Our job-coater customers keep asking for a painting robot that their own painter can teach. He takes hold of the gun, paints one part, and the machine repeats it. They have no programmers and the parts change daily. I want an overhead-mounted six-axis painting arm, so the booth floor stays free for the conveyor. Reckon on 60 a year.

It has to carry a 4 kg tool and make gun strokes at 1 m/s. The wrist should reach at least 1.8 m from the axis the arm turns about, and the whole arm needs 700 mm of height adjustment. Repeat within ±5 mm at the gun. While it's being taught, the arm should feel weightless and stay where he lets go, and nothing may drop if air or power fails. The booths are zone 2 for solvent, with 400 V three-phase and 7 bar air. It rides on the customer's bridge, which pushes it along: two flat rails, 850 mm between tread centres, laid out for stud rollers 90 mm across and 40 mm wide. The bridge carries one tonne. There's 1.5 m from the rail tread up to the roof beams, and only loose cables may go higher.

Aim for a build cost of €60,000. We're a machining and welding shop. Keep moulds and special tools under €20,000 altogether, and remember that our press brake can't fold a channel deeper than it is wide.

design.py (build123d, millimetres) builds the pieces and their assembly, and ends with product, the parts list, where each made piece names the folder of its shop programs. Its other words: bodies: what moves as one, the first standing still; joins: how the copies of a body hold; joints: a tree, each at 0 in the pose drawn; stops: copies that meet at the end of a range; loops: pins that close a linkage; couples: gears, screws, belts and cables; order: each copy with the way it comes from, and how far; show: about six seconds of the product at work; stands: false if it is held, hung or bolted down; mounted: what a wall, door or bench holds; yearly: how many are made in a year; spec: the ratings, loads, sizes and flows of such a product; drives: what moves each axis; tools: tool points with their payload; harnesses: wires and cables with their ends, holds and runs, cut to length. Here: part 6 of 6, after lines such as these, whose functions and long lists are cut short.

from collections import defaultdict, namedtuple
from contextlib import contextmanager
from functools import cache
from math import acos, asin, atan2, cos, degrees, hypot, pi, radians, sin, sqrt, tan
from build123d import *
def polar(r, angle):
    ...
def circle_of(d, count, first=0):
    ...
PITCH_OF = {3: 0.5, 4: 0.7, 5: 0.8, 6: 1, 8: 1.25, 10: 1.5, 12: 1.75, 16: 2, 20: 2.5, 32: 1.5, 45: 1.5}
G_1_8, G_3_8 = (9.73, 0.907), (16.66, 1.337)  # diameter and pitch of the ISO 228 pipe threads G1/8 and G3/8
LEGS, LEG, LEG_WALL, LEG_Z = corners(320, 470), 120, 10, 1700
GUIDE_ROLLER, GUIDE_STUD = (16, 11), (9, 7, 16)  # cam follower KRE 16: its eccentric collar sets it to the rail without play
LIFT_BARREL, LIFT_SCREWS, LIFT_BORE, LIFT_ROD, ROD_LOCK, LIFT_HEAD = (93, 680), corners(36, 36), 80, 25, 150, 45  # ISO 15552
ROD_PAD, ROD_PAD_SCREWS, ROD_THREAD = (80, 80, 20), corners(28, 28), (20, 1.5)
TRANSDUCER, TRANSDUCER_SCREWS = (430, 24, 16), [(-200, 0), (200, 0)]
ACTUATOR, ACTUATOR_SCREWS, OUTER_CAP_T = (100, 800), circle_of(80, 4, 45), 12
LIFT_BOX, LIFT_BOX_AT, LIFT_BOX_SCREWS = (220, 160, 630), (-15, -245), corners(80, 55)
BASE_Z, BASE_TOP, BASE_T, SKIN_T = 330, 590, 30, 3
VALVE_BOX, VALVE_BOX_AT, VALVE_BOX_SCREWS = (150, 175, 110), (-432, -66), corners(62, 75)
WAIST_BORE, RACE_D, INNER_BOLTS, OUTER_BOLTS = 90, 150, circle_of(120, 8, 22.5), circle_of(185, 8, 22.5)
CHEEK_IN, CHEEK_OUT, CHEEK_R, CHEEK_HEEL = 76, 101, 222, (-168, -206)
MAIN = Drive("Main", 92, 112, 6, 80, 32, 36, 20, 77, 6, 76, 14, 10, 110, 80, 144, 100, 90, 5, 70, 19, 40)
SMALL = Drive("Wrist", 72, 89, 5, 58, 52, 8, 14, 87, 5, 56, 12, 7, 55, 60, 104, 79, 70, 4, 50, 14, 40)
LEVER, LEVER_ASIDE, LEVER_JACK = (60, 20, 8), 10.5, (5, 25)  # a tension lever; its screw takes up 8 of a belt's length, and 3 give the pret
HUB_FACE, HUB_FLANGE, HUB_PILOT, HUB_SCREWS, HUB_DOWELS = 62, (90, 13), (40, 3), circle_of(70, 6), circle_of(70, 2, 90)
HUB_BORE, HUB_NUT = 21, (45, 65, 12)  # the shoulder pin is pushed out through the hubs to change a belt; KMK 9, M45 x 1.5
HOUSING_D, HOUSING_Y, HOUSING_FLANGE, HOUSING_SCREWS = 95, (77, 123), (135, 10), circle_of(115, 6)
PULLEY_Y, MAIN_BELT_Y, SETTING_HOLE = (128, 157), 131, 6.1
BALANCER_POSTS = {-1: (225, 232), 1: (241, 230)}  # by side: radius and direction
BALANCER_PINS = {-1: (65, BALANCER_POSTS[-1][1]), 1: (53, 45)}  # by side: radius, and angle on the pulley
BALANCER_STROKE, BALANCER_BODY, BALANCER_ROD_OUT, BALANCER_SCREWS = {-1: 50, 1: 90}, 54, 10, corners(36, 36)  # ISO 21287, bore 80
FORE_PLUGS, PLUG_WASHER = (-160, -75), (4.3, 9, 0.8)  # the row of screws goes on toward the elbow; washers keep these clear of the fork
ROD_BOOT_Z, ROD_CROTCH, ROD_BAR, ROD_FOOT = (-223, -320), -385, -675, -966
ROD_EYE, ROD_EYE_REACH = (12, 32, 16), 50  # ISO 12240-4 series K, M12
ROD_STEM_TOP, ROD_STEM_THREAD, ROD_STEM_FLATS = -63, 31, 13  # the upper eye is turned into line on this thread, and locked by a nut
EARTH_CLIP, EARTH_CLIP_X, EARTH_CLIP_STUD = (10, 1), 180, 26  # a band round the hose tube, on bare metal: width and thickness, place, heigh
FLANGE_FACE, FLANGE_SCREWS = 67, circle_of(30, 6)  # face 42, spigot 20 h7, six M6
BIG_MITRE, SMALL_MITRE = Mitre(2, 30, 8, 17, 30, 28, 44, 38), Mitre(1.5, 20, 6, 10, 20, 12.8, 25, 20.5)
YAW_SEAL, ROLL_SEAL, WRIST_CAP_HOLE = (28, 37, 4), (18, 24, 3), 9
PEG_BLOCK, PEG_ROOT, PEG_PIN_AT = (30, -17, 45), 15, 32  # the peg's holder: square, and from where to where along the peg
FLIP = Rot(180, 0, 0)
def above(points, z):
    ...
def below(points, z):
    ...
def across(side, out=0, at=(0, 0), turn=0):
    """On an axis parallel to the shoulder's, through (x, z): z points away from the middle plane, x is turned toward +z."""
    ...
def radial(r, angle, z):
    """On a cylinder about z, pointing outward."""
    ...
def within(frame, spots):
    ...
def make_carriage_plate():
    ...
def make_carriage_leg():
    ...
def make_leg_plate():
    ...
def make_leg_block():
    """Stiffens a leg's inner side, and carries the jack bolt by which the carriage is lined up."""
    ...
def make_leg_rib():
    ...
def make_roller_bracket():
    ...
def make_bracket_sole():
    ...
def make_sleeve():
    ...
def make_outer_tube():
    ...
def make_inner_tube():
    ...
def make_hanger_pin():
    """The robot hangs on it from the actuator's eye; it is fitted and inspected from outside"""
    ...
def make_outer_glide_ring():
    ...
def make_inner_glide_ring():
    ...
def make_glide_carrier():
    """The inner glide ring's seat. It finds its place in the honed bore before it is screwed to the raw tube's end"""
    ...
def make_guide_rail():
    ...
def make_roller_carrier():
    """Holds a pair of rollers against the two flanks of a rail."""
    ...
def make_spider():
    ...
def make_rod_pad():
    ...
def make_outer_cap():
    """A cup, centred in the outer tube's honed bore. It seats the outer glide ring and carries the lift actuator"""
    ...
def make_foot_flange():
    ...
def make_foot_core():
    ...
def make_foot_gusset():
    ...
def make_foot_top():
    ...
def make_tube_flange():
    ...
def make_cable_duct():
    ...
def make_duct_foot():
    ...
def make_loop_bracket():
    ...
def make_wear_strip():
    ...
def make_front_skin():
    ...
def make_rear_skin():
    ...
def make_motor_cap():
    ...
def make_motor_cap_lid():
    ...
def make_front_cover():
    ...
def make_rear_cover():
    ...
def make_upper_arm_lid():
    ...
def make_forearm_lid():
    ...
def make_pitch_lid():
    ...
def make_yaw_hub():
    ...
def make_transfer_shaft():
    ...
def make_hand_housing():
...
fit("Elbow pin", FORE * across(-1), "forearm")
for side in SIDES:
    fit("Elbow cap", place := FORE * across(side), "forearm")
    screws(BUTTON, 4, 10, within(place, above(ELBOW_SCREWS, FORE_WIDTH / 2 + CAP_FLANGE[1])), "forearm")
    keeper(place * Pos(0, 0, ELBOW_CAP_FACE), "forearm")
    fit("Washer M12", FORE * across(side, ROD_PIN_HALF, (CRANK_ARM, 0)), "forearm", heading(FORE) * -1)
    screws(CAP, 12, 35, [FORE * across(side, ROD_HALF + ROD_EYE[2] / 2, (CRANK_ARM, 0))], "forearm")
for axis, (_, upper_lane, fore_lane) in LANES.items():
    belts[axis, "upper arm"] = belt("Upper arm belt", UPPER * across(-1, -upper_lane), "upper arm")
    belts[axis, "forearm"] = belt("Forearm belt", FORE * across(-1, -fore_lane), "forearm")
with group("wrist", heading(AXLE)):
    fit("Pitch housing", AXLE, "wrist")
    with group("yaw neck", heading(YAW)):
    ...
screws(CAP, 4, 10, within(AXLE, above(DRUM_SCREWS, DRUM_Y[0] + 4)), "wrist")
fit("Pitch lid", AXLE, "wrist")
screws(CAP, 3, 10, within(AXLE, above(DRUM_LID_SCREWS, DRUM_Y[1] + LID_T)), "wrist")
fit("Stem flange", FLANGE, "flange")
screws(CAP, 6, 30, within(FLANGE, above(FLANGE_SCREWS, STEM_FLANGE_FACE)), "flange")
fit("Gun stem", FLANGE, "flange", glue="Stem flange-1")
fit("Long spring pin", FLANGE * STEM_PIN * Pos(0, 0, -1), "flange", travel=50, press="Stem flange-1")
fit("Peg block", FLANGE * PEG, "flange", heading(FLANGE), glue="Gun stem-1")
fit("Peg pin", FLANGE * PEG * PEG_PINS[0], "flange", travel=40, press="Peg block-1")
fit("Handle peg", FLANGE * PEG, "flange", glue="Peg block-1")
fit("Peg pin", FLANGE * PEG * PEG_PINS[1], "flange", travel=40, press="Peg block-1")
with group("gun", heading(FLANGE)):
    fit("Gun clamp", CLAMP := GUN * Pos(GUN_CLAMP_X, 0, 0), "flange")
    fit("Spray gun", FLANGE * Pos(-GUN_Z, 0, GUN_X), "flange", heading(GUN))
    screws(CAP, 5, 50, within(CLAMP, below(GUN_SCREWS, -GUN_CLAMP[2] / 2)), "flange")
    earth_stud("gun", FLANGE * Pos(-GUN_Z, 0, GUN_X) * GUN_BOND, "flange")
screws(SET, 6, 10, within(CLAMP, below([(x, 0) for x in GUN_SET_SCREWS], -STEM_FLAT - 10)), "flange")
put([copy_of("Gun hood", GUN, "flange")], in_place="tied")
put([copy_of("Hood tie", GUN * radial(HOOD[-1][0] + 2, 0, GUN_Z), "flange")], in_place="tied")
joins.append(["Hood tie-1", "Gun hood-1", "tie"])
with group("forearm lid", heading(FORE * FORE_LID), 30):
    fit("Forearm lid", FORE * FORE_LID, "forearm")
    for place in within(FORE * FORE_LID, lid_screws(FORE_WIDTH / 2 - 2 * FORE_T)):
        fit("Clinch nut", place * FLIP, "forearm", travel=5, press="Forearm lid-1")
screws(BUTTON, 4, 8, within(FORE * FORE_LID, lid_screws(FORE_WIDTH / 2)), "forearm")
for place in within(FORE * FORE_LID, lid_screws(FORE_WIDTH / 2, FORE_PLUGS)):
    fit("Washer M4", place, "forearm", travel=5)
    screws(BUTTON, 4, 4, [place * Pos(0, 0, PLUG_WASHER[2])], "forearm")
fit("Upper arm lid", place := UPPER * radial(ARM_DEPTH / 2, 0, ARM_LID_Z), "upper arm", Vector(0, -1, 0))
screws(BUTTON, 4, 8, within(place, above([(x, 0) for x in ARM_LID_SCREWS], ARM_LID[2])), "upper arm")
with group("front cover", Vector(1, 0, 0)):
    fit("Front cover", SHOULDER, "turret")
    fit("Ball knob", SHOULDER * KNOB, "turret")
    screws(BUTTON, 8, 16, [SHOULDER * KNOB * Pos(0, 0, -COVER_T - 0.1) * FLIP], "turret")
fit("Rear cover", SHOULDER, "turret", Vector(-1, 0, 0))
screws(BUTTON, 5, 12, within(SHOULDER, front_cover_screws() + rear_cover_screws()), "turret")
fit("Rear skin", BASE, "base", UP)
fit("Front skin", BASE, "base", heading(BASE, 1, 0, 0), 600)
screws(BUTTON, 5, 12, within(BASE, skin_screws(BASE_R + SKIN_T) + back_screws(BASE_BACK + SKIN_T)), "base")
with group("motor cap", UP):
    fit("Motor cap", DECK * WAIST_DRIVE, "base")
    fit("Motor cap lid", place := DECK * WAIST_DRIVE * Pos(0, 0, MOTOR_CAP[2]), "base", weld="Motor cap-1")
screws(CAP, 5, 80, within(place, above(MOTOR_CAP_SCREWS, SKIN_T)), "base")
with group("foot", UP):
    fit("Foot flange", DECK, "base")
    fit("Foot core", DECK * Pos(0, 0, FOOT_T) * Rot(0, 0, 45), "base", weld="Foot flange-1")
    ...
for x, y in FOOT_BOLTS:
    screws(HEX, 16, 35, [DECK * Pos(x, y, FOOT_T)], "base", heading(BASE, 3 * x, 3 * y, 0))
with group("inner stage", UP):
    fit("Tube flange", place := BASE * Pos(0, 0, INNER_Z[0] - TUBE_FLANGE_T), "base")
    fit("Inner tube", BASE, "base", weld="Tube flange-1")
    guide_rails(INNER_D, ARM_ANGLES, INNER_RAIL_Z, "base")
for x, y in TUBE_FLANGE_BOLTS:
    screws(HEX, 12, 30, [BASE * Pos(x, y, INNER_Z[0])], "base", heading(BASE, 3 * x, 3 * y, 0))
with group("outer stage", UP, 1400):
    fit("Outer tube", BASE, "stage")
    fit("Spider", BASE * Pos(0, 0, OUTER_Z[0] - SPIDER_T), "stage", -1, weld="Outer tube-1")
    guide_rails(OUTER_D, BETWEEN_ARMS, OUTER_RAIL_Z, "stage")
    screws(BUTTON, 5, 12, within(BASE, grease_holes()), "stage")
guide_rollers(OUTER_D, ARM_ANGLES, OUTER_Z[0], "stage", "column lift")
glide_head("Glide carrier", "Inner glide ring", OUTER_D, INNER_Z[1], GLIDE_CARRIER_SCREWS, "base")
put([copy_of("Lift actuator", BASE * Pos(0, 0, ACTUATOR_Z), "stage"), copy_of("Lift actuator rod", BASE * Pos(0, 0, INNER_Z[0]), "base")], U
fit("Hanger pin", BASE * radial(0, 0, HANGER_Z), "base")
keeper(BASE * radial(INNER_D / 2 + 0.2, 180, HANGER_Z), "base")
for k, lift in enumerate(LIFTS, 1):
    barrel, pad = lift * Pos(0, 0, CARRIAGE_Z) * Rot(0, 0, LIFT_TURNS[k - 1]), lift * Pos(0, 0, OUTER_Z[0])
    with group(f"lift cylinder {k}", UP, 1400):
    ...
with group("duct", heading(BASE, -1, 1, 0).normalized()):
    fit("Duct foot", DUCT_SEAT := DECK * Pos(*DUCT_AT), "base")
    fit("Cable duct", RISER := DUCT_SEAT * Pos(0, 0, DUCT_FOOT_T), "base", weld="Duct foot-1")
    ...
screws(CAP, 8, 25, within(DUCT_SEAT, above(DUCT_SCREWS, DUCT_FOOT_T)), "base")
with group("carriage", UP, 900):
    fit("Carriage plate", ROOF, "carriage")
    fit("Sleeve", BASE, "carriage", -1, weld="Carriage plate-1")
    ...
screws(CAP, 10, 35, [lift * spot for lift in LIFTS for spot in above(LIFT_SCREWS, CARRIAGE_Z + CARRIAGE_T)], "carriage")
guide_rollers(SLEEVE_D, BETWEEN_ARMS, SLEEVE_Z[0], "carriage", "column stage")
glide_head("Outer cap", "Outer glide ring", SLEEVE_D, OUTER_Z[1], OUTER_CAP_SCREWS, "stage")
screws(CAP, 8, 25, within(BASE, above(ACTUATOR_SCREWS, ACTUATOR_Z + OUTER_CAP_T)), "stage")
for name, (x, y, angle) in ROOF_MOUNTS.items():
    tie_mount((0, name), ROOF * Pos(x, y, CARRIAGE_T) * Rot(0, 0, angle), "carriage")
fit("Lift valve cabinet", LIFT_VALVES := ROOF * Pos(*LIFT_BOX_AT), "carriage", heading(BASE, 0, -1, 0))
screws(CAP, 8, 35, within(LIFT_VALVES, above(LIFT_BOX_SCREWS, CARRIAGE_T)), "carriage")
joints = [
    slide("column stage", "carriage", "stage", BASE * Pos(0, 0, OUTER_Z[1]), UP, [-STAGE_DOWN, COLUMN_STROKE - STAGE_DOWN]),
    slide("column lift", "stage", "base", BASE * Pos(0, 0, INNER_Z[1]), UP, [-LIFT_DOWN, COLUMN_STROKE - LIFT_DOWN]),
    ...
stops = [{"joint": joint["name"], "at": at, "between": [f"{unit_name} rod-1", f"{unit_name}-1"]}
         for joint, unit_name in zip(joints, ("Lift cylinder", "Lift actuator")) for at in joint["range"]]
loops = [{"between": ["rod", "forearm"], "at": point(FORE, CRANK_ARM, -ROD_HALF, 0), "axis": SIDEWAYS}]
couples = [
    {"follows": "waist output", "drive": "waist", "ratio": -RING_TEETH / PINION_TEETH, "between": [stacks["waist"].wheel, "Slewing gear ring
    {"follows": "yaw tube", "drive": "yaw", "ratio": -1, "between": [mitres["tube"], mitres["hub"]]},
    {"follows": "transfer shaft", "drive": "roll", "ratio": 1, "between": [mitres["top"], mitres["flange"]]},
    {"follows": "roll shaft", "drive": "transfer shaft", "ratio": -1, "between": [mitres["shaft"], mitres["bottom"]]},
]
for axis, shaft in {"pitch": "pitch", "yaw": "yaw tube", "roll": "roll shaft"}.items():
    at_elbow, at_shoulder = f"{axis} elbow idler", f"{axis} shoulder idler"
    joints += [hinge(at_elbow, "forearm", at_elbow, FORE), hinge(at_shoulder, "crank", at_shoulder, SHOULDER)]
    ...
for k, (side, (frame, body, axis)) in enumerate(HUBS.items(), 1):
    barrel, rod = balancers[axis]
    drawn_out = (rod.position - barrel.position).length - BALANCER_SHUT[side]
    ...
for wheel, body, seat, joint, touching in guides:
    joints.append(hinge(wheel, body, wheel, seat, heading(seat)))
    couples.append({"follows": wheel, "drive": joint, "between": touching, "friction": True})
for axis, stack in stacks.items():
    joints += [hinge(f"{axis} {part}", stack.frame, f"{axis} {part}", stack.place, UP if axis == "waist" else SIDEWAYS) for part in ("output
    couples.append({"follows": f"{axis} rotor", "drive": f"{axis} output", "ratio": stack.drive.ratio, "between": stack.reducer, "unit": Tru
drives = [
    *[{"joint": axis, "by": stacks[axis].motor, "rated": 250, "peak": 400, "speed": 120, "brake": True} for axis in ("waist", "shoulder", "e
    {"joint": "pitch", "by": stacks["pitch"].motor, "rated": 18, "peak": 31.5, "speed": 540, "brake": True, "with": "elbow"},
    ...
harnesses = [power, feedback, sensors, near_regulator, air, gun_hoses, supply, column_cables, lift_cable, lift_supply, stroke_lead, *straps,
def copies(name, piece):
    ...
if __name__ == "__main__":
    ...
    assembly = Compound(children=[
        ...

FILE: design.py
        *copies("Bearing 6805 inner", make_bearing_ring("6805", "inner")),  # Bearing 6805 inner
        *copies("Bearing 6805 outer", make_bearing_ring("6805", "outer")),  # Bearing 6805 outer
        *copies("Yaw seal", make_lip_seal(*YAW_SEAL)),  # Yaw seal
        *copies("Yaw hub", make_yaw_hub()),  # Yaw hub
        *copies("Bearing 6900 inner", make_bearing_ring("6900", "inner")),  # Bearing 6900 inner
        *copies("Bearing 6900 outer", make_bearing_ring("6900", "outer")),  # Bearing 6900 outer
        *copies("Transfer shaft", make_transfer_shaft()),  # Transfer shaft
        *copies("Hand housing", make_hand_housing()),  # Hand housing
        *copies("Hand nose", make_hand_nose()),  # Hand nose
        *copies("Bearing 6802 inner", make_bearing_ring("6802", "inner")),  # Bearing 6802 inner
        *copies("Bearing 6802 outer", make_bearing_ring("6802", "outer")),  # Bearing 6802 outer
        *copies("Roll seal", make_lip_seal(*ROLL_SEAL)),  # Roll seal
        *copies("Tool flange", make_tool_flange()),  # Tool flange
        *copies("Hand cap", make_hand_cap()),  # Hand cap
        *copies("Pitch lid", make_pitch_lid()),  # Pitch lid
        *copies("Stem flange", make_stem_flange()),  # Stem flange
        *copies("Gun stem", make_gun_stem()),  # Gun stem
        *copies("Long spring pin", make_spring_pin(40)),  # Long spring pin
        *copies("Peg block", make_peg_block()),  # Peg block
        *copies("Peg pin", make_spring_pin(PEG_BLOCK[0])),  # Peg pin
        *copies("Handle peg", make_handle_peg()),  # Handle peg
        *copies("Gun clamp", make_gun_clamp()),  # Gun clamp
        *copies("Spray gun", make_spray_gun()),  # Spray gun
        *copies("Gun hood", make_gun_hood()),  # Gun hood
        *copies("Hood tie", make_hood_tie()),  # Hood tie
        *copies("Forearm lid", make_forearm_lid()),  # Forearm lid
        *copies("Clinch nut", make_clinch_nut()),  # Clinch nut
        *copies("Washer M4", make_ring(*PLUG_WASHER)),  # Washer M4
        *copies("Upper arm lid", make_upper_arm_lid()),  # Upper arm lid
        *copies("Front cover", make_front_cover()),  # Front cover
        *copies("Ball knob", make_ball_knob()),  # Ball knob
        *copies("Rear cover", make_rear_cover()),  # Rear cover
        *copies("Rear skin", make_rear_skin()),  # Rear skin
        *copies("Front skin", make_front_skin()),  # Front skin
        *copies("Motor cap", make_motor_cap()),  # Motor cap
        *copies("Motor cap lid", make_motor_cap_lid()),  # Motor cap lid
        *copies("Foot flange", make_foot_flange()),  # Foot flange
        *copies("Foot core", make_foot_core()),  # Foot core
        *copies("Foot gusset", make_foot_gusset()),  # Foot gusset
        *copies("Foot top", make_foot_top()),  # Foot top
        *copies("Tube flange", make_tube_flange()),  # Tube flange
        *copies("Inner tube", make_inner_tube()),  # Inner tube
        *copies("Guide rail", make_guide_rail()),  # Guide rail
        *copies("Glide carrier", make_glide_carrier()),  # Glide carrier
        *copies("Inner glide ring", make_inner_glide_ring()),  # Inner glide ring
        *copies("Lift actuator", make_actuator_case()),  # Lift actuator
        *copies("Lift actuator rod", make_actuator_rod()),  # Lift actuator rod
        *copies("Hanger pin", make_hanger_pin()),  # Hanger pin
        *copies("Outer tube", make_outer_tube()),  # Outer tube
        *copies("Spider", make_spider()),  # Spider
        *copies("Outer cap", make_outer_cap()),  # Outer cap
        *copies("Outer glide ring", make_outer_glide_ring()),  # Outer glide ring
        *copies("Roller carrier", make_roller_carrier()),  # Roller carrier
        *copies("Guide roller stud", make_guide_roller_stud()),  # Guide roller stud
        *copies("Guide roller", make_guide_roller()),  # Guide roller
        *copies("Nut M6", make_nut(6, 5.2)),  # Nut M6
        *copies("Lift cylinder", make_lift_barrel()),  # Lift cylinder
        *copies("Lift cylinder rod", make_lift_rod()),  # Lift cylinder rod
        *copies("Lift burst valve", make_burst_valve(G_3_8, 23, 19)),  # Lift burst valve
        *copies("Thin nut M20", make_nut(20, 10)),  # Thin nut M20
        *copies("Rod pad", make_rod_pad()),  # Rod pad
        *copies("Stroke transducer", make_transducer()),  # Stroke transducer
        *copies("Duct foot", make_duct_foot()),  # Duct foot
        *copies("Cable duct", make_cable_duct()),  # Cable duct
        *copies("Small tie mount", make_tie_mount(3)),  # Small tie mount
        *copies("Loop bracket", make_loop_bracket()),  # Loop bracket
        *copies("Wear strip", make_wear_strip()),  # Wear strip
        *copies("Carriage plate", make_carriage_plate()),  # Carriage plate
        *copies("Sleeve", make_sleeve()),  # Sleeve
        *copies("Carriage leg", make_carriage_leg()),  # Carriage leg
        *copies("Leg block", make_leg_block()),  # Leg block
        *copies("Leg rib", make_leg_rib()),  # Leg rib
        *copies("Roller bracket", make_roller_bracket()),  # Roller bracket
        *copies("Leg plate", make_leg_plate()),  # Leg plate
        *copies("Track roller", make_track_roller()),  # Track roller
        *copies("Lock nut M20", make_nut(20, 18, 6)),  # Lock nut M20
        *copies("Bracket sole", make_bracket_sole()),  # Bracket sole
        *copies("Nut M10", make_nut(10, 8.4)),  # Nut M10
        *copies("Lift valve cabinet", make_lift_valve_cabinet()),  # Lift valve cabinet
        *copies("Button screw M3x8", make_button_screw(3, 8)),  # Button screw M3x8
        *copies("Button screw M3x10", make_button_screw(3, 10)),  # Button screw M3x10
        *copies("Button screw M4x4", make_button_screw(4, 4)),  # Button screw M4x4
        *copies("Button screw M4x6", make_button_screw(4, 6)),  # Button screw M4x6
        *copies("Button screw M4x8", make_button_screw(4, 8)),  # Button screw M4x8
        *copies("Button screw M4x10", make_button_screw(4, 10)),  # Button screw M4x10
        *copies("Button screw M4x12", make_button_screw(4, 12)),  # Button screw M4x12
        *copies("Button screw M5x12", make_button_screw(5, 12)),  # Button screw M5x12
        *copies("Button screw M5x14", make_button_screw(5, 14)),  # Button screw M5x14
        *copies("Button screw M6x16", make_button_screw(6, 16)),  # Button screw M6x16
        *copies("Button screw M6x30", make_button_screw(6, 30)),  # Button screw M6x30
        *copies("Button screw M8x16", make_button_screw(8, 16)),  # Button screw M8x16
        *copies("Button screw M8x20", make_button_screw(8, 20)),  # Button screw M8x20
        *copies("Button screw M8x35", make_button_screw(8, 35)),  # Button screw M8x35
        *copies("Cap screw M3x10", make_cap_screw(3, 10)),  # Cap screw M3x10
        *copies("Cap screw M3x12", make_cap_screw(3, 12)),  # Cap screw M3x12
        *copies("Cap screw M3x16", make_cap_screw(3, 16)),  # Cap screw M3x16
        *copies("Cap screw M4x10", make_cap_screw(4, 10)),  # Cap screw M4x10
        *copies("Cap screw M4x12", make_cap_screw(4, 12)),  # Cap screw M4x12
        *copies("Cap screw M4x16", make_cap_screw(4, 16)),  # Cap screw M4x16
        *copies("Cap screw M4x30", make_cap_screw(4, 30)),  # Cap screw M4x30
        *copies("Cap screw M4x35", make_cap_screw(4, 35)),  # Cap screw M4x35
        *copies("Cap screw M4x45", make_cap_screw(4, 45)),  # Cap screw M4x45
        *copies("Cap screw M5x16", make_cap_screw(5, 16)),  # Cap screw M5x16
        *copies("Cap screw M5x25", make_cap_screw(5, 25)),  # Cap screw M5x25
        *copies("Cap screw M5x50", make_cap_screw(5, 50)),  # Cap screw M5x50
        *copies("Cap screw M5x80", make_cap_screw(5, 80)),  # Cap screw M5x80
        *copies("Cap screw M6x12", make_cap_screw(6, 12)),  # Cap screw M6x12
        *copies("Cap screw M6x30", make_cap_screw(6, 30)),  # Cap screw M6x30
        *copies("Cap screw M6x35", make_cap_screw(6, 35)),  # Cap screw M6x35
        *copies("Cap screw M6x60", make_cap_screw(6, 60)),  # Cap screw M6x60
        *copies("Cap screw M8x16", make_cap_screw(8, 16)),  # Cap screw M8x16
        *copies("Cap screw M8x20", make_cap_screw(8, 20)),  # Cap screw M8x20
        *copies("Cap screw M8x25", make_cap_screw(8, 25)),  # Cap screw M8x25
        *copies("Cap screw M8x35", make_cap_screw(8, 35)),  # Cap screw M8x35
        *copies("Cap screw M8x50", make_cap_screw(8, 50)),  # Cap screw M8x50
        *copies("Cap screw M10x20", make_cap_screw(10, 20)),  # Cap screw M10x20
        *copies("Cap screw M10x35", make_cap_screw(10, 35)),  # Cap screw M10x35
        *copies("Cap screw M10x50", make_cap_screw(10, 50)),  # Cap screw M10x50
        *copies("Cap screw M12x35", make_cap_screw(12, 35)),  # Cap screw M12x35
        *copies("Cap screw M12x40", make_cap_screw(12, 40)),  # Cap screw M12x40
        *copies("Hex bolt M6x25", make_hex_bolt(6, 25)),  # Hex bolt M6x25
        *copies("Hex bolt M10x20", make_hex_bolt(10, 20)),  # Hex bolt M10x20
        *copies("Hex bolt M10x90", make_hex_bolt(10, 90)),  # Hex bolt M10x90
        *copies("Hex bolt M12x30", make_hex_bolt(12, 30)),  # Hex bolt M12x30
        *copies("Hex bolt M16x35", make_hex_bolt(16, 35)),  # Hex bolt M16x35
        *copies("Set screw M4x8", make_set_screw(4, 8)),  # Set screw M4x8
        *copies("Set screw M5x25", make_set_screw(5, 25)),  # Set screw M5x25
        *copies("Set screw M6x10", make_set_screw(6, 10)),  # Set screw M6x10
        *copies("Set screw M6x16", make_set_screw(6, 16)),  # Set screw M6x16
        *copies("Sunk screw M3x8", make_sunk_screw(3, 8)),  # Sunk screw M3x8
        *copies("Sunk screw M3x10", make_sunk_screw(3, 10)),  # Sunk screw M3x10
        *copies("Sunk screw M4x10", make_sunk_screw(4, 10)),  # Sunk screw M4x10
        *copies("Sunk screw M5x20", make_sunk_screw(5, 20)),  # Sunk screw M5x20
        *copies("Sunk screw M5x35", make_sunk_screw(5, 35)),  # Sunk screw M5x35
        *copies("Sunk screw M6x20", make_sunk_screw(6, 20)),  # Sunk screw M6x20
    ])


def made(material, finish, *names, **words):
    return {name: {"folder": name.lower().replace(" ", "_"), "material": material, "finish": finish, **words} for name in names}


def bought(name, finish, grams, material="steel", **words):
    return {"bought": name, "finish": finish, "material": material, "grams": grams, **words}


def female(spots, d, depth, pitch=None):
    return [{"male": False, "d": d, "pitch": pitch or PITCH_OF[d], "from": point(spot), "to": point(spot, 0, 0, -depth)} for spot in spots]


def male(d, z0, z1, frame=Pos(), pitch=None):
    return [{"male": True, "d": d, "pitch": pitch or PITCH_OF[d], "from": point(frame, 0, 0, z0), "to": point(frame, 0, 0, z1)}]


def drive_pieces(drive, motor, reducer, clutch, grams):
    size, encoder = drive.name, f"hollow-shaft absolute multiturn encoder {drive.encoder_d} mm, 17 bit, CANopen, 24 V, M8 socket, {EX}"
    motor_threads = female(below(circle_of(drive.motor_bolt, 4, 45), -drive.clutch_l - drive.reducer_l), drive.motor_screw, 12)
    return {
        f"{size} motor": bought(motor, "black paint", grams[0]),
        f"{size} motor rotor": bought(motor, "steel", grams[1]),
        f"{size} reducer": bought(reducer, "blackened steel", grams[2], threads=motor_threads),
        f"{size} reducer output": bought(reducer, "steel", grams[3]),
        f"{size} reducer input": bought(reducer, "steel", grams[4]),
        f"{size} clutch": bought(clutch, "aluminium", grams[5], threads=female(above(encoder_screws(drive), drive.nose_l), 3, 10)),
        f"{size} clutch shaft": bought(clutch, "steel", grams[6], threads=female([Pos(0, 0, drive.shaft_l)], 6, 18)),
        f"{size} encoder": bought(encoder, "blue paint", grams[7], "aluminium"),
        f"{size} encoder hub": bought(encoder, "steel", grams[8]),
    }


S235, C45, CRMO, AL, AL_HARD, AL_SHEET, AL_TUBE = ("mild steel S235", "steel C45", "alloy steel 42CrMo4", "aluminium 6061-T6", "aluminium 7075-T6",
                                                    "aluminium 5052-H32", "aluminium 6063-T6")
BLACK, WHITE, GREY, WRIST_GREY = "#1d1d20 paint", "#f3f3f4 paint", "#c9cccd paint", "#a4a6ab paint"
EX = "ATEX 3G, IP65"
LIFT_CYLINDER = "air cylinder ISO 15552 80 x 400, magnet piston, extended rod, with a rod lock that closes without pilot air"
LIFT_ACTUATOR = f"servo actuator, ball screw electric cylinder 6 kN x 400 mm, 400 V 1.5 kW, with brake, safety nut, extended rod and spherical eye, {EX}"
BACK_ROLLER, CAM_FOLLOWER = "belt back roller 50 x 10 with sealed ball bearing on an M8 stud", "sealed cam follower KRE 16 with eccentric collar"
SLEWING_RING = "four-point slewing ring bearing, bore 90, 90 teeth of module 2.5"
RING_SHARES = ("inner", 0.35), ("outer", 0.65)  # of a bearing's mass

product = {
    "name": "Overhead six-axis painting robot",
    "yearly": 60,
    "pieces": {
        **made(S235, GREY, "Carriage plate", "Carriage leg", "Roller bracket", "Leg plate", "Bracket sole", "Sleeve", "Cable duct", "Duct foot",
               "Leg block", "Leg rib", "Loop bracket"),
        **made(S235, WHITE, "Foot flange", "Foot core", "Foot gusset", "Foot top", "Turret plate", "Neck ring", "Stop lug"),
        **made(S235, BLACK, "Outer tube", "Inner tube", "Spider", "Tube flange", "Bottom plate", "Top plate", "Front skin", "Rear skin", "Motor cap", "Motor cap lid", "Shelf"),
        **made(S235, BLACK, "Shoulder cheek", threads=female(above([polar(*BALANCER_POSTS[-1])], CHEEK_OUT - CHEEK_IN), 20, CHEEK_OUT - CHEEK_IN)),
        **made(S235, BLACK, "Crank cheek", threads=female(above([polar(*BALANCER_POSTS[1])], CHEEK_OUT - CHEEK_IN), 20, CHEEK_OUT - CHEEK_IN)),
        **made(S235, "zinc steel", "Base post", "Pulley disc", "End washer", "Keeper washer", "Flange ring", "Wrist flange ring", "Tension lever", "Jack block",
               "Outer cap", "Glide carrier"),
        **made(S235, "zinc steel", "Rod pad", threads=female([Pos(0, 0, ROD_PAD[2])], ROD_THREAD[0], ROD_PAD[2], ROD_THREAD[1])),
        **made(CRMO, "brass", "Guide rail"),
        **made(C45, "zinc steel", "Crank", "Roller carrier"),
        **made(C45, "blackened steel", "Bearing housing", "Tension ring", "Idler spacer", "Upper roller pin", "Fore roller pin", "Fold stop pin"),
        **made(AL_HARD, "aluminium", "Axis pulley", threads=female(above([polar(*pin) for pin in BALANCER_PINS.values()], PULLEY_Y[1]), 16, PULLEY_Y[1] - PULLEY_Y[0])),
        **made(CRMO, "blackened steel", "Waist pinion", "Shoulder pin", "Stop pin", "Rod pin", "Yaw tube", "Roll shaft", "Transfer shaft", "Hanger pin"),
        **made(CRMO, "blackened steel", "Crank pin", threads=male(16, HUB_FACE - 1, HUB_FACE + 8.5)),
        **made("hardened shaft steel", "blackened steel", "Elbow pin"),
        **made(CRMO, "blackened steel", "Shoulder hub", threads=male(HUB_NUT[0], HOUSING_Y[1] - 1, HOUSING_Y[1] + HUB_NUT[2] + 1)),
        **made(CRMO, "blackened steel", "Balancer pin", threads=male(16, PULLEY_Y[1] - 24, PULLEY_Y[1] - 4)),
        **made(CRMO, "blackened steel", "Balancer post", threads=male(20, CHEEK_OUT - 24, CHEEK_OUT - 5)),
        **made(CRMO, "zinc steel", "Tool flange", "Yaw hub"),
        **made(C45, "zinc steel", "Balancer eye", threads=male(12, -20, -3.5)),
        **made(CRMO, WHITE, "Handle peg"),
        **made("stainless steel 303", "stainless steel", "Rod stem", threads=male(12, ROD_BOOT_Z[0] - 22, ROD_BOOT_Z[0] - 3.5) + male(12, ROD_STEM_TOP + 3.5, ROD_STEM_TOP + ROD_STEM_THREAD)),
        **made(AL, BLACK, "Shoulder fork", "Elbow fork", "Rod sleeve", "Tube clip"),
        **made(AL_HARD, BLACK, "Elbow cap"),
        **made(AL, BLACK, "Rod frame", threads=female([across(1, ROD_BOOT_Z[1])], 12, 27)),
        **made(CRMO, BLACK, "Rod head", threads=male(12, ROD_BOOT_Z[1] - 24, ROD_BOOT_Z[1] - 3.5) + female([Pos(0, 0, ROD_BOOT_Z[0])], 12, 27)),
        **made(AL, "#77797f paint", "Wrist head", "Wrist cap"),
        **made(AL, WRIST_GREY, "Pitch cartridge", "Pitch housing", "Pitch lid", "Yaw neck", "Hand housing", "Hand cap", "Hand nose"),
        **made(AL, "aluminium", "Cover post", "Stem flange", "Gun clamp", "Peg block", "Balancer foot", "Board hood", "Pitch bearing plate", "Yaw bearing plate"),
        **made(AL_HARD, "aluminium", "Drive pulley", "Outer lane pulley", "Middle lane pulley", "Double idler", "Pitch pulley", "Yaw pulley", "Roll pulley",
               "Pitch hub", "Gun stem"),
        **made(AL_TUBE, BLACK, "Upper arm", "Hose tube"),
        **made(AL_SHEET, BLACK, "Forearm near half", "Forearm far half", "Forearm heel", "Forearm lid", "Upper arm lid"),
        **made(AL_SHEET, GREY, "Slot liner"),
        **made("ABS", "#f3f3f4 plastic", "Front cover", "Rear cover"),  # an antistatic grade
        **made("acetal (POM)", "black plastic", "Outer glide ring", "Inner glide ring", "Cable comb", "Hose clamp"),
        **made("acetal (POM)", "#0f8a5a plastic", "Wear strip"),
        **made("FR4", "green", "Signal board"),
        **made("rubber FKM", "black rubber", "Board gasket"),
        **fasteners,
        **drive_pieces(MAIN, "AC servo motor 400 V 750 W, 2.39 N m, with 24 V brake, encoder and M12 and M8 sockets, " + EX, "planetary reducer size 80, 40:1, with clamp hub",
                       "enclosed tooth clutch 160 N m, spring engaged, air released", (2300, 700, 2100, 700, 200, 1900, 900, 130, 40)),
        **drive_pieces(SMALL, "AC servo motor 400 V 200 W, 0.64 N m, with 24 V brake, encoder and M12 and M8 sockets, " + EX, "planetary reducer size 60, 40:1, with clamp hub",
                       "enclosed tooth clutch 40 N m, spring engaged, air released", (1100, 300, 880, 120, 80, 550, 350, 80, 25)),
        **{f"Bearing {size} {ring}": bought(f"sealed ball bearing {size}-2RS", "steel", round(grams * share, 1)) for ring, share in RING_SHARES
           for size, grams in (("6002", 30), ("16006", 85), ("6805", 22), ("6902", 16), ("6803", 8), ("6802", 7), ("6900", 10), ("6000", 19))},

        **{f"Bearing {size} {ring}": bought(name, "steel", round(grams * share, 1)) for size, name, grams in (
            ("32009", "taper roller bearing 32009 X with sealing ring", 340), ("3202", "double-row ball bearing 3202-2RS", 66),
            ("6811", "thin-section ball bearing 6811-2RS", 83), ("6807", "thin-section ball bearing 6807-2RS", 29)) for ring, share in RING_SHARES},
        "Slewing inner ring": bought(SLEWING_RING, "steel", 4100, threads=female(above(INNER_BOLTS, SLEWING_H), 10, 24)),
        "Slewing gear ring": bought(SLEWING_RING, "steel", 7200),
        "Shoulder belt": bought("toothed belt 8M, 784 x 21, carbon cord", "black rubber", 75, "rubber"),
        "Elbow belt": bought("toothed belt 8M, 840 x 21, carbon cord", "black rubber", 82, "rubber"),
        "Wrist motor belt": bought("antistatic polyurethane toothed belt 8M, 480 x 9, carbon cord", "black rubber", 20, "rubber"),
        "Upper arm belt": bought("antistatic polyurethane toothed belt 8M, 2200 x 9, carbon cord", "black rubber", 93, "rubber"),
        "Forearm belt": bought("antistatic polyurethane toothed belt 8M, 2640 x 9, carbon cord", "black rubber", 112, "rubber"),
        "Tensioner stud": bought(BACK_ROLLER, "steel", 30, threads=male(8, LEVER_ASIDE - LEVER[2] / 2, LEVER_ASIDE + LEVER[2] / 2)),
        "Tensioner roller": bought(BACK_ROLLER, "aluminium", 45, "aluminium"),
        "Guide roller stud": bought(CAM_FOLLOWER, "steel", 13, threads=male(6, *GUIDE_STUD[1:])),
        "Guide roller": bought(CAM_FOLLOWER, "steel", 7),
        "Large mitre gear": bought("hardened mitre gear, module 2, 30 teeth, hexagon bore 15", "blackened steel", 125,
                                   threads=female([radial(BIG_MITRE.hub / 2, 0, BIG_MITRE.pin_at)], 6, 6.5)),
        "Small mitre gear": bought("hardened mitre gear, module 1.5, 20 teeth, bore 10, cross-drilled hub", "blackened steel", 35),
        "Dog screw": bought("dog-point set screw ISO 4028 M6 x 10", "blackened steel", 1.3, threads=male(6, 0, 7)),
        "Spring pin": bought("coiled pin ISO 8750 4 x 20", "blackened steel", 1.3),
        "Long spring pin": bought("coiled pin ISO 8750 4 x 40", "blackened steel", 2.6),
        "Soft-tipped screw": bought("set screw M5 x 5 with nylon tip", "blackened steel", 0.5, threads=male(5, -5, 0)),
        **{f"{axis.capitalize()} balancer{part}": bought(f"low-friction air cylinder ISO 21287 80 x {BALANCER_STROKE[side]}", finish, grams, finish, threads=threads)
           for side, (_, _, axis) in HUBS.items() for part, finish, grams, threads in (
               ("", "aluminium", 700 + 6 * BALANCER_STROKE[side], female(within(BALANCER_END, below(BALANCER_SCREWS, 0)), 10, 16) + female([BALANCER_PORT], G_1_8[0], PORT_DEPTH, G_1_8[1])),
               (" rod", "steel", 450, female([BALANCER_ROD_END], 12, 22)))},
        "Burst valve": bought("hose burst valve (air fuse) with swivel outlet, G1/8", "brass", 30, "brass", threads=male(G_1_8[0], -BURST_VALVE_STUD, 0, pitch=G_1_8[1])),
        "Lift burst valve": bought("hose burst valve (air fuse) with push-in outlet, G3/8", "brass", 70, "brass", threads=male(G_3_8[0], -BURST_VALVE_STUD, 0, pitch=G_3_8[1])),
        "Eye bush": bought("wrapped plain bearing bush 16 x 18 x 15", "bronze", 6, "bronze"),
        "Yaw seal": bought("FKM shaft lip seal 28 x 37 x 4", "black rubber", 3, "rubber"),
        "Roll seal": bought("FKM shaft lip seal 18 x 24 x 3", "black rubber", 1, "rubber"),
        "Blanking plug": bought("blanking plug 9 x 4", "black plastic", 0.3, "PA6"),
        "Shim": bought("shim ring DIN 988 15 x 21, 0.3 to 0.7 as measured", "steel", 0.7),
        "Peg pin": bought("coiled pin ISO 8750 4 x 30", "blackened steel", 2),
        "Upper rod end": bought("rod end ISO 12240-4 K, M12 female", "steel", 80, threads=female([radial(ROD_EYE_REACH, 0, 0)], 12, 23)),
        "Upper rod end ball": bought("rod end ISO 12240-4 K, M12 female", "steel", 25),
        "Lower rod end": bought("rod end ISO 12240-4 K, M12 male", "blackened steel", 65, threads=male(12, 0, 34, radial(20, 0, 0))),
        "Lower rod end ball": bought("rod end ISO 12240-4 K, M12 male", "steel", 25),
        "Locknut": bought("nut with locking insert KMK 9, M45 x 1.5", "steel", 150, threads=female([Pos(0, 0, HUB_NUT[2])], HUB_NUT[0], HUB_NUT[2])),
        "Hub locking assembly": bought("self-centring keyless locking assembly (cone clamp) 40 x 65, 900 N m", "steel", 480),
        "Shaft locking assembly": bought("self-centring keyless locking assembly (cone clamp) 20 x 38, 180 N m", "steel", 130),
        "Dowel": {"bought": "ISO2338 8x24"},
        "Lock nut M20": {"bought": "ISO7040 M20"},
        "Thin nut M20": {"bought": "ISO4035 M20x1.5"},
        "Thin nut M16": {"bought": "ISO4035 M16"},
        "Nut M10": {"bought": "ISO4032 M10"},
        "Nut M6": {"bought": "ISO4032 M6"},
        "Clinch nut": {"bought": "CLINCH M4"},
        "Washer M12": {"bought": "ISO7089 M12"},
        "Washer M4": {"bought": "ISO7089 M4"},
        "Thin nut M12": {"bought": "ISO4035 M12"},
        "Earth stud": bought("earth stud M4 with toothed lock washer and nut", "brass", 3, "brass", threads=male(4, -8, 0)),
        "Earthing clip": bought("earthing band clip for 30 tube, toothed, with an M4 thread", "stainless steel", 18, "stainless steel", threads=female([radial(EARTH_CLIP_STUD, 0, 0)], 4, 9)),
        "Handle socket": bought(f"moulded M12 socket box, 8 poles, with lead and screw cap, {EX}", "black plastic", 40, "PA6"),
        "Board spacer": bought("nylon spacer 6 x 3.2 x 8", "white plastic", 0.2, "PA6"),
        "Board socket": bought("M8 board socket with sealing collar, 4 or 6 contacts loaded, IP67", "nickel", 4, "brass"),
        "Flanged bush": bought("flanged plain bearing bush 10 x 12 x 10", "bronze", 3, "bronze"),
        "Stop buffer": bought("polyurethane buffer sleeve 40 x 20 x 26", "black rubber", 30, "TPU"),
        "Ball knob": bought("ball knob DIN 319 40 M8", "black plastic", 42, "bakelite", threads=female([FLIP], 8, 15)),
        "Tube grommet": bought("rubber end grommet 30 x 17", "black rubber", 8, "rubber"),
        "Tie mount": bought("cable tie mount for an M4 screw", "black plastic", 2, "PA6"),
        "Small tie mount": bought("cable tie mount for an M3 screw", "black plastic", 2, "PA6"),
        "Regulator": bought(f"proportional air pressure regulator G1/4, 24 V 3 W, CANopen, with a pressure switch on its outlet, {EX}", "aluminium", 300, "aluminium"),
        "Valve block": bought("safety exhaust valve block: manifold with check valve, two encapsulated 3/2 solenoid valves 24 V 2 W in series, "
                              f"a switch on each spool and a pressure switch on the outlet, M12 socket, {EX}", "aluminium", 750, "aluminium"),
        "Air tank": bought("air reservoir 0.3 l, 16 bar", "stainless steel", 380, threads=male(10, -16, 0)),
        "Conduit gland": bought("conduit gland M32 x 1.5", "black plastic", 35, "PA6", threads=male(32, -14, 0)),
        "Bulkhead union": bought("stainless bulkhead hose union M16", "stainless steel", 45, threads=male(16, -BASE_T, 0)),
        "Socket box": bought(f"connector box with two inlet glands, an M12 socket and two heavy-duty sockets 10B (modular: 20 poles 500 V, 12 poles 250 V, earth bar; and 42 poles), {EX}",
                             "black paint", 650, "aluminium"),
        "Paint valve box": bought("colour change and gun air valve box, air piloted", "black paint", 3200,
                                  threads=female(above(VALVE_BOX_SCREWS, 0), 6, 18) + female([VALVE_BOX_BOND], 4, 10)),
        "Paint pump": bought("air-driven double diaphragm paint pump 3/8 inch, stainless", "chrome", 7500, "stainless steel", threads=female([PUMP_BOND], 4, 10)),
        "Spray gun": bought("automatic air spray gun, opened by its atomising air", "black paint", 750, "aluminium", threads=female(gun_threads(), 5, 12) + female([GUN_BOND], 4, 10)),
        "Gun hood": bought("disposable spray gun cover", "white fabric", 25, "fabric"),
        "Hood tie": bought("cable tie 200 x 4.8", "white plastic", 1, "PA6"),
        "Lift cylinder": bought(LIFT_CYLINDER, "aluminium", 7500, "aluminium",
                                threads=female(above(LIFT_SCREWS, 0), 10, 18) + female(within(TRANSDUCER_SEAT, above(TRANSDUCER_SCREWS, 0)), 4, 3) + female([LIFT_PORT], G_3_8[0], PORT_DEPTH, G_3_8[1])),
        "Lift cylinder rod": bought(LIFT_CYLINDER, "chrome", 3400, threads=male(ROD_THREAD[0], 1, 41, pitch=ROD_THREAD[1])),
        "Stroke transducer": bought(f"magnetostrictive position transducer 400 mm for a magnet piston, 24 V, 4 to 20 mA, {EX}", "aluminium", 350, "aluminium"),
        "Lift actuator": bought(LIFT_ACTUATOR, "aluminium", 17000, "aluminium", threads=female(above(ACTUATOR_SCREWS, 0), 8, 18)),
        "Lift actuator rod": bought(LIFT_ACTUATOR, "chrome", 4500),
        "Lift valve cabinet": bought(f"air valve cabinet with positioner, proportional valve, rod lock valve and reservoir, {EX}", GREY, 12000,
                                     threads=female(above(LIFT_BOX_SCREWS, 0), 8, 18)),
        "Track roller": bought("stud track roller 90 x 40, M20", "steel", 2100, threads=male(20, -36, 0)),
    },
    "bodies": bodies,
    "joins": joins,
    "joints": joints,
    "stops": stops,
    "loops": loops,
    "couples": couples,
    "drives": drives,
    "harnesses": harnesses,
    "order": order,
    "tools": [{"on": "Tool flange-1", "at": point(FLANGE, 0, 0, FLANGE_FACE), "payload_kg": 4}],
    "stands": False,
    "mounted": [f"Track roller-{k + 1}" for k in range(len(LEGS))],  # the plant's bridge carries them and drives the carriage along
    "spec": {"volts": 400, "grams": 880000},
    "show": [
        {"move": {"column stage": 180, "column lift": 150, "waist": 5, "shoulder": 14, "elbow": 22, "pitch": -50, "yaw": -8}, "seconds": 1.8},
        {"move": {"waist": 55, "shoulder": 18, "elbow": 20, "yaw": -58}, "seconds": 1.2},
        {"move": {"shoulder": 24, "elbow": -8, "pitch": -22, "roll": 90}, "seconds": 0.7},
        {"move": {"waist": 0, "shoulder": 20, "yaw": -3}, "seconds": 1.2},
        {"move": {"column stage": 260, "column lift": 280, "waist": 27, "shoulder": -8, "elbow": -20, "pitch": 5, "yaw": -30, "roll": 0}, "seconds": 1},
        {"move": {"column stage": 0, "column lift": 0, "waist": 0, "shoulder": 0, "elbow": 0, "pitch": 0, "yaw": 0}, "seconds": 2.6},
    ],
}
